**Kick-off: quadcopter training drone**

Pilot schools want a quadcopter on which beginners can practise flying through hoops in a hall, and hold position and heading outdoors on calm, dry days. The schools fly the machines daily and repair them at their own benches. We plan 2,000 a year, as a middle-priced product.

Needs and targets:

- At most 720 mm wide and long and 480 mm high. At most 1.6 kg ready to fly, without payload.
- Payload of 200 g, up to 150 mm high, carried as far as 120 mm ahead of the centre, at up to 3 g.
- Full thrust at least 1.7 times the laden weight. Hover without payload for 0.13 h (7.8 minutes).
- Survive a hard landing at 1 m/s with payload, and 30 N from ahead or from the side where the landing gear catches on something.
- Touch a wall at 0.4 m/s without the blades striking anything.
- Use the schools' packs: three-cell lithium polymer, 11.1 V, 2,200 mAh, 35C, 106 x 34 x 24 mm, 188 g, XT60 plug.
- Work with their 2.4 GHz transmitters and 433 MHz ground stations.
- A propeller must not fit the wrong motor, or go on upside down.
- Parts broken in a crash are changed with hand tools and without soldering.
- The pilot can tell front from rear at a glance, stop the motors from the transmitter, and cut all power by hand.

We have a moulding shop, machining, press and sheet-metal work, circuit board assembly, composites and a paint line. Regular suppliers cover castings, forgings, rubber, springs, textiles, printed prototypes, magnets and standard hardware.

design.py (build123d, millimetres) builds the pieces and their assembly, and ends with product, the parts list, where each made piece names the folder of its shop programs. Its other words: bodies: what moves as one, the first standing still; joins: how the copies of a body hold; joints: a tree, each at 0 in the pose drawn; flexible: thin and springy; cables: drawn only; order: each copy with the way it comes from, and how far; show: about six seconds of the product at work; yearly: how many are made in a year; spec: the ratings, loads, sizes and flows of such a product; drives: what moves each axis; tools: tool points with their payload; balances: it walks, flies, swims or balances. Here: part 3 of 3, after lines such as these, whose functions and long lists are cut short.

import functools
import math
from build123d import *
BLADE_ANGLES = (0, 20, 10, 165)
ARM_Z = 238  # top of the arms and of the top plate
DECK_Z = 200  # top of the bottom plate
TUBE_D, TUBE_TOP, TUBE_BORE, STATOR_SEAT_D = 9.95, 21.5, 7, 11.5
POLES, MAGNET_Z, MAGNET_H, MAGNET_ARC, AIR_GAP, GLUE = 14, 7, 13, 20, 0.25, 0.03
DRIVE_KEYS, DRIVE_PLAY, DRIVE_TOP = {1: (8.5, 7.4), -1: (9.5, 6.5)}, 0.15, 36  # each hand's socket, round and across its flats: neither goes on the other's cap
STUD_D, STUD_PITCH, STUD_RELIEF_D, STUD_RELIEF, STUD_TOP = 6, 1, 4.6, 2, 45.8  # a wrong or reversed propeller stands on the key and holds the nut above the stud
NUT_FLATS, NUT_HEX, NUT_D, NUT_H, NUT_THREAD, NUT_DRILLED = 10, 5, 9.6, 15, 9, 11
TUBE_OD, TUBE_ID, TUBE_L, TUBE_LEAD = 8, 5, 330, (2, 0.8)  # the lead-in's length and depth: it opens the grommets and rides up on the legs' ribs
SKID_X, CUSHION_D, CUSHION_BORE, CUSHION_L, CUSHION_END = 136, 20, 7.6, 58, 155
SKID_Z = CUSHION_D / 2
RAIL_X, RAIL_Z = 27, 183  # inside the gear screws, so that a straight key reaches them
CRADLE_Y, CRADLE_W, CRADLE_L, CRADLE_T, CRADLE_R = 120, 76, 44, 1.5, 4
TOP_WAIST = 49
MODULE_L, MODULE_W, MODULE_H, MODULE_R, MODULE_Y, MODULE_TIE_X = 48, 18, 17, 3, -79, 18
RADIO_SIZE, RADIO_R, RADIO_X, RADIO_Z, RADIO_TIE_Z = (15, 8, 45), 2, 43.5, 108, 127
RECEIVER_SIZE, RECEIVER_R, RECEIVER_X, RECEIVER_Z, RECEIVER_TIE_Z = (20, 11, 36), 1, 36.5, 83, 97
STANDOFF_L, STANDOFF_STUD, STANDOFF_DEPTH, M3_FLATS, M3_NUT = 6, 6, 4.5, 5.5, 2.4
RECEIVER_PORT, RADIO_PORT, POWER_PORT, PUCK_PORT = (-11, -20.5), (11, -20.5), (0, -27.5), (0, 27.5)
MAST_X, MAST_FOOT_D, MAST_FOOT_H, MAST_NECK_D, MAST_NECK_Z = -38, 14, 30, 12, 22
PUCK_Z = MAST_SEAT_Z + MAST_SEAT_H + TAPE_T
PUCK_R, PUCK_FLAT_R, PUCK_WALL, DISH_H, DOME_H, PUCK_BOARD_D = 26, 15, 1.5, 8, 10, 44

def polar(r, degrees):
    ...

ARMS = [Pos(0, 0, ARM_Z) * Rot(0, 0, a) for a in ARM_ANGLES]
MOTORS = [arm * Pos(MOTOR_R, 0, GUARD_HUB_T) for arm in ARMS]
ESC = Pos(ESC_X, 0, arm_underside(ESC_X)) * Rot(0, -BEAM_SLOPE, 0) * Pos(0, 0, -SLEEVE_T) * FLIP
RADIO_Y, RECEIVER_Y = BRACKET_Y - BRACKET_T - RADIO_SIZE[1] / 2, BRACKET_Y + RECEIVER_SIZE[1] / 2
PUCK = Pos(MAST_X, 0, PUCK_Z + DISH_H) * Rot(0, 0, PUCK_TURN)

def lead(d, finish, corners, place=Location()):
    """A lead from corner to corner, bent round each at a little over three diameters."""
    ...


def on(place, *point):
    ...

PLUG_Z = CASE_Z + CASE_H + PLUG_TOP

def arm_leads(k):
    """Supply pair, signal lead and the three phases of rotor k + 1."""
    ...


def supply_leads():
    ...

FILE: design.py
def signal_leads():
    top, rear = PLUG_Z + 7, -TOP_WAIST - 7
    to_port = lambda at: [(at[0], rear, top), (*at, top), (*at, PLUG_Z)]
    return [
        lead(2, "black rubber", [(0, MODULE_Y, DECK_Z + MODULE_H), (0, MODULE_Y, DECK_Z + 26), (0, rear, ARM_Z - 6), *to_port(POWER_PORT)]),
        lead(2, "black rubber", [(RADIO_X - 2, RADIO_Y, RADIO_Z + RADIO_SIZE[2]), (RADIO_X - 2, RADIO_Y, RAIL_Z - 18), (12, RADIO_Y, RAIL_Z - 6), (12, RADIO_Y, RAIL_Z + 10), (RADIO_PORT[0], -96, DECK_Z + 24), (RADIO_PORT[0], rear, ARM_Z - 6), *to_port(RADIO_PORT)]),
        lead(2, "black rubber", [(RECEIVER_X - 3, RECEIVER_Y, RECEIVER_Z + RECEIVER_SIZE[2]), (RECEIVER_X - 3, RECEIVER_Y, RAIL_Z - 18), (-11, RECEIVER_Y, RAIL_Z - 3), (RECEIVER_PORT[0], -96, DECK_Z + 24), (RECEIVER_PORT[0], rear, ARM_Z - 6), *to_port(RECEIVER_PORT)]),
        lead(1.2, "light grey rubber", [(RECEIVER_X - 7, RECEIVER_Y, RECEIVER_Z), (RECEIVER_X - 9, RECEIVER_Y, 55), (RECEIVER_X + 2, RECEIVER_Y, 25), (RECEIVER_X + 16, RECEIVER_Y, 4)]),  # aerial
        lead(3, "black rubber", [on(PUCK, PUCK_R - 8, 0, 0), on(PUCK, PUCK_R + 9, 0, 0), on(PUCK, PUCK_R + 9, 0, -15), (MAST_X + 12, -8, PUCK_Z - 24), (MAST_X + 1, -5, PUCK_Z - 52), (MAST_X + 5, -1, ARM_Z + 82),
                                 (MAST_X + 1, 6, ARM_Z + 58), (MAST_X - 9, 9, ARM_Z + 41), (MAST_X + 4, PUCK_PORT[1], PLUG_Z + 10), (*PUCK_PORT, PLUG_Z + 10), (*PUCK_PORT, PLUG_Z)]),
    ]


# ---------------------------------------------------------------- Product

def copies(name, count, group=0):
    """The names of so many copies, for one of several equal groups."""
    return [f"{name}-{group * count + n + 1}" for n in range(count)]


def made(folder, material, finish, **more):
    return {"folder": folder, "material": material, "finish": finish, **more}


def bought(name, material, finish, grams, **more):
    return {"bought": name, "material": material, "finish": finish, "grams": grams, **more}


def thread(male, d, pitch, start, end):
    return {"male": male, "d": d, "pitch": pitch, "from": list(start), "to": list(end)}


def put(names, way=None, travel=40, **more):
    return {"put": [names] if isinstance(names, str) else names, **({"from": list(way), "travel": travel} if way else {}), **more}


def wound(names):
    return put(names, in_place="tied")


ARM_NAMES = ["Red arm-1", "White arm-1", "Red arm-2", "White arm-2"]
CAP_NAMES = copies("Right-hand bell cap", 2) + copies("Left-hand bell cap", 2)  # each nut tightens against its rotor's spin
NUT_NAMES = copies("Right-hand propeller nut", 2) + copies("Left-hand propeller nut", 2)
PROP_NAMES = copies("Anticlockwise propeller", 2) + copies("Clockwise propeller", 2)
SOCKET_NAMES, PLUG_NAMES = copies("Four-way socket", 6) + copies("Six-way socket", 2), copies("Four-way plug", 6) + copies("Six-way plug", 2)
UP, DOWN, FRONT, REAR, LEFT = (0, 0, 1), (0, 0, -1), (0, 1, 0), (0, -1, 0), (-1, 0, 0)
AL, GLASS_NYLON, LAMINATE = "aluminium 6061-T6", "PA6-GF30", "phenolic laminate"
STATOR, BEARING, TIE = "wound stator 2212, 12 slots, 920 rpm/V, 11.1 V 15 A", "ball bearing 3.17 x 8 x 4, shielded", "cable tie 2.5 x 160, nylon, 80 N"
STUD = [thread(True, STUD_D, STUD_PITCH, (0, 0, DRIVE_TOP + STUD_RELIEF), (0, 0, STUD_TOP))]
NUT = [thread(False, STUD_D, STUD_PITCH, (0, 0, 0), (0, 0, NUT_THREAD))]


def transistors(k):
    return copies("High-side transistor", 3, k) + copies("Low-side transistor", 3, k)


def drive_joins(k):
    n = k + 1
    return [*[[name, ARM_NAMES[k], "press"] for name in copies("Insert", 6, k)],  # knurled, and melted in
            *[[name, f"Motor base-{n}", "press"] for name in copies("Bearing outer ring", 2, k)],  # the inner rings lie on their balls, and turn with the shaft under the preload
            [f"Stator stack-{n}", f"Motor base-{n}", "glue"], [f"Motor shaft-{n}", CAP_NAMES[k], "press"], [f"Flux ring-{n}", CAP_NAMES[k], "glue"],
            *[[name, f"Flux ring-{n}", "glue"] for name in copies("Magnet", POLES, k)],
            [f"Shaft clip-{n}", f"Motor shaft-{n}", "snap"],
            *[[name, f"Speed controller board-{n}", "solder"] for name in (*transistors(k), f"Bulk capacitor-{n}")],
            [f"Heat pad-{n}", f"Heat plate-{n}", "glue"],  # self-adhesive
            *[[f"Sleeve-{n}", f"{name}-{n}", "crimp"] for name in ("Speed controller board", "Heat plate")],  # shrunk on, it presses plate and pad onto the transistors
            [f"Root tie-{n}", ARM_NAMES[k], "tie"],
            *[[f"{tie}-{n}", held, "tie"] for tie in ("Inner arm tie", "Outer arm tie") for held in (ARM_NAMES[k], f"Sleeve-{n}")],
            *[[f"Bullet tie-{n}", held, "tie"] for held in (ARM_NAMES[k], *copies("Bullet plug", 3, k))]]


def arm_steps(k):
    """One arm with its guard, motor and speed controller, built aside."""
    n = k + 1
    inserts, outer, inner = copies("Insert", 6, k), copies("Bearing outer ring", 2, k), copies("Bearing inner ring", 2, k)
    along = tuple(Vector(on(ARMS[k] * ESC, 1, 0, 0)) - Vector(on(ARMS[k] * ESC, 0, 0, 0)))
    return [
        # the finished bell is balanced with a dab of putty between two magnets, which isn't drawn
        {"group": f"bell {n}", "steps": [put(CAP_NAMES[k]), put(f"Motor shaft-{n}", DOWN), put(f"Flux ring-{n}", DOWN), put(copies("Magnet", POLES, k), DOWN), put(f"Wave washer-{n}", DOWN)]},
        {"group": f"motor {n}", "steps": [put(f"Motor base-{n}"), put([outer[0], inner[0]], DOWN), put([outer[1], inner[1]], UP), put([f"Stator stack-{n}", f"Stator winding-{n}"], UP),
                                          put(f"@bell {n}", UP), put(f"Shaft washer-{n}", DOWN), put(f"Shaft clip-{n}", (*polar(-1, BLADE_ANGLES[k]), 0), 20)]},
        # the board is flashed on its six pads and tried before it is sleeved
        {"group": f"speed controller {n}", "steps": [put(f"Speed controller board-{n}"), put(transistors(k), DOWN), put(f"Bulk capacitor-{n}", DOWN),
                                                     put(f"Heat pad-{n}", DOWN), put(f"Heat plate-{n}", DOWN), put(f"Sleeve-{n}", along, 70)]},
        {"group": f"arm {n}", "steps": [put(ARM_NAMES[k]), put(inserts[:4], UP), put(inserts[4:], DOWN), put(f"Guard-{n}", UP), put(f"@motor {n}", UP), put(copies("Motor screw", 4, k), DOWN, 70),
                                        put(f"@speed controller {n}", DOWN), wound([f"Root tie-{n}", f"Inner arm tie-{n}", f"Outer arm tie-{n}"]),
                                        put(copies("Bullet plug", 3, k)[0::2], DOWN), put(copies("Bullet plug", 3, k)[1], DOWN), wound(f"Bullet tie-{n}")]}]


product = {
    "name": "450 mm training quadcopter",
    "yearly": 2000,
    "pieces": {
        "Bottom plate": made("bottom_plate", "FR4", "black plastic"),
        "Top plate": made("top_plate", LAMINATE, "black plastic"),
        "Red arm": made("arm", GLASS_NYLON, "#b01c26 plastic"),
        "White arm": made("arm", GLASS_NYLON, "white plastic"),
        "Guard": made("guard", GLASS_NYLON, "white plastic"),
        "Anticlockwise propeller": made("anticlockwise_propeller", GLASS_NYLON, "white plastic"),
        "Clockwise propeller": made("clockwise_propeller", GLASS_NYLON, "white plastic"),
        "Motor base": made("motor_base", AL, "aluminium"),
        "Motor shaft": made("motor_shaft", "stainless steel 420", "stainless steel"),
        "Right-hand bell cap": made("right_hand_bell_cap", AL, "black anodised", threads=STUD),
        "Left-hand bell cap": made("left_hand_bell_cap", AL, "black anodised", threads=STUD),
        "Flux ring": made("flux_ring", "mild steel S235", "black paint"),
        "Right-hand propeller nut": made("right_hand_propeller_nut", AL, "aluminium", threads=NUT),
        "Left-hand propeller nut": made("left_hand_propeller_nut", AL, "aluminium", threads=NUT),
        "Speed controller board": made("speed_controller_board", "FR4", "green plastic"),
        "Heat pad": made("heat_pad", "silicone", "grey rubber"),
        "Heat plate": made("heat_plate", "aluminium 5052-H32", "aluminium"),
        "Crown": made("crown", "ABS", "black plastic"),
        "Leg": made("leg", "ABS", "black plastic"),
        "Skid": made("tube", GLASS_NYLON, "black plastic"),
        "Rail": made("tube", GLASS_NYLON, "black plastic"),
        "Cushion": made("cushion", "foam", "black foam"),
        "Skid cap": made("end_cap", "rubber EPDM", "#b5a332 rubber"),
        "Rail cap": made("end_cap", "rubber EPDM", "black rubber"),
        "Battery tray": made("battery_tray", "aluminium 5052-H32", "#6f6d66 paint"),
        "Battery mat": made("battery_mat", "silicone", "black rubber"),
        "Radio bracket": made("radio_bracket", LAMINATE, "black plastic"),
        "Payload cradle": made("payload_cradle", LAMINATE, "black plastic"),
        "Lower mount plate": made("lower_mount_plate", LAMINATE, "black plastic"),
        "Upper mount plate": made("upper_mount_plate", LAMINATE, "black plastic"),
        "Damper": made("damper", "silicone", "#7d949c rubber"),
        "Case tape": made("case_tape", "foam", "dark grey foam"),
        "Puck tape": made("puck_tape", "foam", "dark grey foam"),
        "Barometer foam": made("barometer_foam", "foam", "black foam"),
        "Controller case": made("controller_case", "ABS", "black plastic"),
        "Controller lid": made("controller_lid", "ABS", "black plastic"),
        "Controller board": made("controller_board", "FR4", "green plastic"),
        "Mast foot": made("mast_foot", AL, "dark red anodised"),
        "Mast seat": made("mast_seat", AL, "black anodised"),
        "Puck dish": made("puck_dish", "ABS", "black plastic"),
        "Puck dome": made("puck_dome", "ABS", "black plastic"),
        "Puck board": made("puck_board", "FR4", "green plastic"),
        "Insert": {"bought": "INSERT M2.5x4"},
        "Frame screw": {"bought": "ISO4762 M2.5x6"},
        "Gear screw": {"bought": "ISO4762 M2.5x10"},
        "Motor screw": {"bought": "ISO4762 M3x10"},
        "Leg screw": {"bought": "ISO4762 M3x16"},
        "Mount screw": {"bought": "ISO4762 M3x5"},
        "Standoff nut": {"bought": "ISO4032 M3"},
        "Mast dowel": {"bought": "ISO2338 2x8"},
        "Propeller washer": {"bought": "ISO7089 M6"},
        "Mast screw": {"bought": "ISO4762 M4x8"},
        "Cap nut": {"bought": "DIN1587 M3"},
        "Set screw": {"bought": "ISO4026 M3x4"},
        "Case screw": {"bought": "TAPPING 2.2x6.5"},
        "Puck screw": {"bought": "TAPPING 2.2x6.5"},
        "Shaft clip": {"bought": "DIN6799 2.3", "flexible": True},
        "Shaft washer": bought("shim washer 3.2 x 5.5 x 0.5, brass", "brass", "brass", 0.07),
        "Wave washer": bought("wave washer 3.3 x 6.2 x 0.15, one wave, 0.7 high when free, 5 N at 0.5", "spring steel", "blackened steel", 0.025, flexible=True),
        "Stator stack": bought(STATOR, "electrical steel", "grey steel", 14.5),
        "Stator winding": bought(STATOR, "copper", "copper", 8),
        "Magnet": bought("arc magnet N45SH, 13 x 4.2 x 1.5", "neodymium", "nickel", 0.6),
        "Bearing outer ring": bought(BEARING, "bearing steel", "steel", 0.6),
        "Bearing inner ring": bought(BEARING, "bearing steel", "steel", 0.2),
        "Standoff": bought("male-female hexagon standoff M3 x 6 + 6, 5.5 across flats, brass", "brass", "brass", 1.41,
                           threads=[thread(True, 3, 0.5, (0, 0, -0.75), (0, 0, -STANDOFF_STUD)), thread(False, 3, 0.5, (0, 0, STANDOFF_L), (0, 0, STANDOFF_L - STANDOFF_DEPTH))]),
        "High-side transistor": bought("MOSFET SiSS27DN, P channel, 30 V", "epoxy", "black plastic", 0.04),
        "Low-side transistor": bought("MOSFET SiS454DN, N channel, 20 V", "epoxy", "black plastic", 0.04),
        "Bulk capacitor": bought("electrolytic capacitor 330 uF 25 V, low ESR, 8 x 11.5", "aluminium", "black plastic", 1),
        "Sleeve": bought("heat-shrink sleeve, 40 mm flat, 61 long", "polyolefin", "black plastic", 1.6, flexible=True),
        "Bullet plug": bought("bullet plug and socket 3.5 mm, 30 A, sleeved", "brass", "black plastic", 1.4),
        **{name: bought(TIE, "pa66", "#d6dc4a plastic", 0.3, flexible=True) for name in ("Inner arm tie", "Outer arm tie", "Module tie", "Radio tie")},
        **{name: bought(TIE, "pa66", "black plastic", 0.3, flexible=True) for name in ("Root tie", "Bullet tie", "Socket tie", "Receiver tie", "Cradle tie")},
        "Tray grommet": bought("rubber grommet for a 10 mm hole, 10 x 7, 1 mm panel", "rubber", "black rubber", 0.65, flexible=True),
        "Bracket grommet": bought("rubber grommet for a 10 mm hole, 10 x 7, 1.5 mm panel", "rubber", "black rubber", 0.68, flexible=True),
        "Battery": bought("lithium polymer battery pack 3S, 11.1 V 2200 mAh 35C, with balance lead", "pouch cells", "#55565a plastic", 188),
        "Battery strap": bought("hook-and-loop strap 16 x 200", "fabric", "black fabric", 3, flexible=True),
        "Battery plug": bought("XT60H plug, female, 60 A, with sheath", "pa66", "yellow plastic", 4.2),
        "Supply socket": bought("XT60H plug, male, 60 A, with sheath", "pa66", "yellow plastic", 4.2),
        "Power module": bought("power module 60 A with voltage and current sensor and 5.3 V 2.25 A regulator, sleeved", "circuit board", "#0c8a68 plastic", 20),
        "Data radio": bought("data radio 433 MHz, 5 V 0.5 W, sleeved together with its helical aerial", "circuit board", "#1f8a64 plastic", 8),
        "Receiver": bought("radio receiver 2.4 GHz, six channels, 5 V 0.2 W", "ABS", "black plastic", 8),
        "Mast rod": bought("pultruded carbon fibre rod 4 x 149, D section, 1500 MPa in bending", "carbon fibre", "black plastic", 2.7),
        "Patch antenna": bought("ceramic patch antenna 25 x 25 x 4, 1575 MHz", "ceramic", "#c9a988 paint", 9),
        "Four-way socket": bought("JST GH socket BM04B, 1 A", "pa66", "white plastic", 0.15),
        "Six-way socket": bought("JST GH socket BM06B, 1 A", "pa66", "white plastic", 0.2),
        "Four-way plug": bought("JST GH plug GHR-04V, 1 A", "pa66", "white plastic", 0.1),
        "Six-way plug": bought("JST GH plug GHR-06V, 1 A", "pa66", "white plastic", 0.15),
    },
    "bodies": {"frame": ["Bottom plate-1"],
               **{f"rotor {k + 1}": [CAP_NAMES[k], PROP_NAMES[k], NUT_NAMES[k], *[f"{name}-{k + 1}" for name in ("Motor shaft", "Flux ring", "Wave washer", "Shaft washer", "Shaft clip", "Propeller washer")],
                                     *copies("Bearing inner ring", 2, k), *copies("Magnet", POLES, k)] for k in range(4)}},
    # Machine screws and cap nuts go in with a thread locker that spares plastics; it isn't listed as a join
    "joins": [
        *[join for k in range(4) for join in drive_joins(k)],
        *[[f"{tube}-{k % 2 + 1}", f"Leg-{k + 1}", "press"] for tube in ("Skid", "Rail") for k in range(4)],
        *[[f"{name}-{k + 1}", f"{tube}-{k // 2 + 1}", "press"] for name, tube in (("Cushion", "Skid"), ("Skid cap", "Skid"), ("Rail cap", "Rail"), ("Tray grommet", "Rail")) for k in range(4)],
        *[[name, "Battery tray-1", "snap"] for name in copies("Tray grommet", 4)],
        *[join for n in (1, 2) for join in ([f"Bracket grommet-{n}", f"Rail-{n}", "press"], [f"Bracket grommet-{n}", "Radio bracket-1", "snap"])],
        *[[tie, held, "tie"] for tie, *bundle in (("Battery strap-1", "Battery-1", "Battery tray-1"), *[(name, "Supply socket-1", "Battery tray-1") for name in copies("Socket tie", 2)],
                                                 ("Module tie-1", "Power module-1", "Bottom plate-1"), ("Module tie-2", "Power module-1", "Bottom plate-1"),
                                                 ("Radio tie-1", "Data radio-1", "Radio bracket-1"), ("Receiver tie-1", "Receiver-1", "Radio bracket-1"),
                                                 *[(f"Cradle tie-{k + 1}", "Payload cradle-1", f"Rail-{k // 2 + 1}") for k in range(4)]) for held in bundle],
        ["Battery plug-1", "Supply socket-1", "press"],  # plugged by hand, and held by its slit pins
        *[[tape, held, "glue"] for tape, *faces in (("Case tape-1", "Upper mount plate-1", "Controller case-1"), ("Puck tape-1", "Mast seat-1", "Puck dish-1"),
                                                    ("Barometer foam-1", "Controller lid-1"), ("Battery mat-1", "Battery tray-1")) for held in faces],  # all self-adhesive
        *[[name, f"{plate} mount plate-1", "snap"] for name in copies("Damper", 4) for plate in ("Lower", "Upper")],
        *[join for socket, housing in zip(SOCKET_NAMES, PLUG_NAMES) for join in ([socket, "Controller board-1", "solder"], [housing, socket, "snap"])],
        ["Mast dowel-1", "Mast foot-1", "press"], ["Mast rod-1", "Mast foot-1", "glue"], ["Mast rod-1", "Mast seat-1", "glue"],
        ["Patch antenna-1", "Puck board-1", "solder"],
    ],
    "joints": [{"name": f"rotor {k + 1}", "type": "hinge", "on": "frame", "moves": f"rotor {k + 1}", "at": on(MOTORS[k], 0, 0, TUBE_TOP / 2), "axis": UP if k < 2 else DOWN} for k in range(4)],

    # 920 rpm/V gives 0.0104 N m an ampere: 10 A rated, 14.5 A peak. Full throttle is 7400 rpm, 0.137 N m, 13 A and 8.2 N of thrust; hover is 4800 rpm and 3.5 N
    "drives": [{"joint": f"rotor {k + 1}", "by": [f"Stator stack-{k + 1}", f"Flux ring-{k + 1}"], "rated": 0.1, "peak": 0.15, "speed": 7400 * 6, "brake": False} for k in range(4)],
    "tools": [{"on": "Payload cradle-1", "at": [0, CRADLE_Y, RAIL_Z - TUBE_OD / 2 - CRADLE_T], "payload_kg": 0.2}],
    "balances": True,
    # Rails
    #   11.1 V, 14 A in hover and 53 A at full throttle: battery (77 A), XT60 (60 A), power module (60 A), 14 AWG, the bottom plate's 60 A fuse, 16 AWG to each speed controller (13 A, 14.5 A peak)
    #   5.3 V, 2.25 A: power module, six-way lead, flight controller; on from there to the puck, receiver and data radio (0.4 A in all)
    #   3.3 V, 0.2 A in all: a regulator on the flight controller's board, and one on the puck's
    # Loads and inputs
    #   each motor: its speed controller, three 18 AWG phase leads through 30 A bullet plugs; no brake, and no encoder, since the idle phase is sensed
    #   each speed controller: a timer output of the flight controller, by its signal lead
    #   gyroscopes, accelerometers, barometer, log memory, status lamp: on the flight controller's board
    #   satellite receiver and compass: on the puck's board, by the six-way lead down the mast
    #   receiver and data radio: a serial port each, by a four-way lead; battery volts and amperes: by the power module's lead
    # The pack has no protection board of its own: the fuse parts a short in the plate or an arm, the flight controller lands at 10.5 V, and the pack is charged off the aircraft
    # The controllers run stock firmware. The flight controller takes it by USB, with its boot button held. Each speed controller gets it, with a boot loader, before it is sleeved,
    #   and later updates by its signal lead; it switches off a rotor that stalls
    # Stop: the transmitter's kill switch, or a lost signal, ends the four signals; pulling the XT60 cuts everything
    "cables": [*supply_leads(), *[cable for k in range(4) for cable in arm_leads(k)], *signal_leads()],
    "order": [
        *[step for k in range(4) for step in arm_steps(k)],
        put("Bottom plate-1"), *[put(f"@arm {k + 1}", UP, 80) for k in range(4)], put(copies("Frame screw", 20)[16:], DOWN),
        put("Power module-1", UP), wound(copies("Module tie", 2)),
        *[{"group": name, "steps": [put(f"Crown-{k + 1}"), put(copies("Leg", 2, k), inward), put(copies("Leg screw", 2, k), outward), put(copies("Cap nut", 2, k), inward)]}
          for k, (name, outward, inward) in enumerate((("rear arch", REAR, FRONT), ("front arch", FRONT, REAR)))],
        {"group": "tray", "steps": [put("Battery tray-1"), put("Battery mat-1", UP, 60), put(copies("Tray grommet", 4)[0::2], REAR), put(copies("Tray grommet", 4)[1::2], FRONT),
                                    put("Supply socket-1", REAR), wound(copies("Socket tie", 2))]},
        {"group": "radios", "steps": [put("Radio bracket-1"), put(copies("Bracket grommet", 2), FRONT), put("Data radio-1", REAR), wound("Radio tie-1"), put("Receiver-1", FRONT), wound("Receiver tie-1")]},
        {"group": "arches", "steps": [put("@tray"), put(copies("Rail", 2), REAR, 200), put("@front arch", FRONT, 130), put(copies("Skid", 2), REAR, 120), put("@rear arch", REAR, 130)]},
        {"group": "gear", "steps": [put("@radios"), put("@arches", FRONT, 50),
                                    *[put(copies(name, 4)[end::2], way, 80) for name in ("Cushion", "Skid cap", "Rail cap") for end, way in enumerate((REAR, FRONT))]]},
        put("@gear", DOWN, 60), put(copies("Gear screw", 4), DOWN),
        {"group": "mast foot", "steps": [put("Mast foot-1"), put("Mast dowel-1", DOWN)]},
        {"group": "top plate", "steps": [put("Top plate-1"), put("@mast foot", UP), put("Mast screw-1", DOWN), put(copies("Standoff", 4), UP), put(copies("Standoff nut", 4), DOWN)]},
        put("@top plate", UP), put(copies("Frame screw", 16), UP),
        {"group": "controller board", "steps": [put("Controller board-1"), put(SOCKET_NAMES, UP)]},
        {"group": "controller lid", "steps": [put("Controller lid-1"), put("Barometer foam-1", DOWN)]},
        {"group": "controller", "steps": [put("Controller case-1"), put("@controller board", UP), put("@controller lid", UP), put(copies("Case screw", 4), UP), put("Case tape-1", DOWN)]},
        {"group": "mount", "steps": [put("Lower mount plate-1"), put(copies("Damper", 4), UP), put("Upper mount plate-1", UP)]},
        put("@mount", UP), put(copies("Mount screw", 4), UP), put("@controller", UP), put(PLUG_NAMES, UP),
        {"group": "puck board", "steps": [put("Puck board-1"), put("Patch antenna-1", UP)]},
        {"group": "puck", "steps": [put("Puck dish-1"), put("@puck board", UP), put("Puck dome-1", UP), put(copies("Puck screw", 3), DOWN), put("Puck tape-1", DOWN)]},
        put("Mast rod-1", UP), put("Set screw-1", LEFT), put("Mast seat-1", UP), put("Set screw-2", LEFT), put("@puck", UP),
        put("Battery-1", LEFT, 120), wound("Battery strap-1"), put("Battery plug-1", LEFT, 20),
        put(PROP_NAMES, UP), put(copies("Propeller washer", 4), UP), put(NUT_NAMES, UP),
        put("Payload cradle-1", DOWN), wound(copies("Cradle tie", 4)),  # only for a payload
    ],
    "show": [{"move": {f"rotor {k + 1}": turns * 360 for k in range(4)}, "seconds": seconds, "steady": True} for turns, seconds in ((1, 1.5), (4, 1.5), (14, 3))],
    "spec": {"grams": 1400, "volts": 11.1, "watts": 150, "run_hours": 0.13,
             "loads": [*[{"on": f"Motor base-{k + 1}", "newtons": 8.2, "way": UP, "at": on(MOTORS[k], 0, 0, 0)} for k in range(2)],  # full thrust
                       {"on": "Skid-1", "newtons": 80, "way": UP, "at": [SKID_X, 0, SKID_Z]},  # half of a hard landing at 1 m/s, with the payload; for that instant the legs bear 180 N a skid, the crowns 270
                       {"on": "Skid-1", "newtons": 30, "way": FRONT, "at": [SKID_X, 0, SKID_Z]},  # a skid that catches on something
                       {"on": "Skid-1", "newtons": 30, "way": LEFT, "at": [SKID_X, 0, SKID_Z]},
                       {"on": "Rail-1", "newtons": 6, "way": DOWN, "at": [RAIL_X, 120, RAIL_Z]}]},  # the payload at 3 g
}
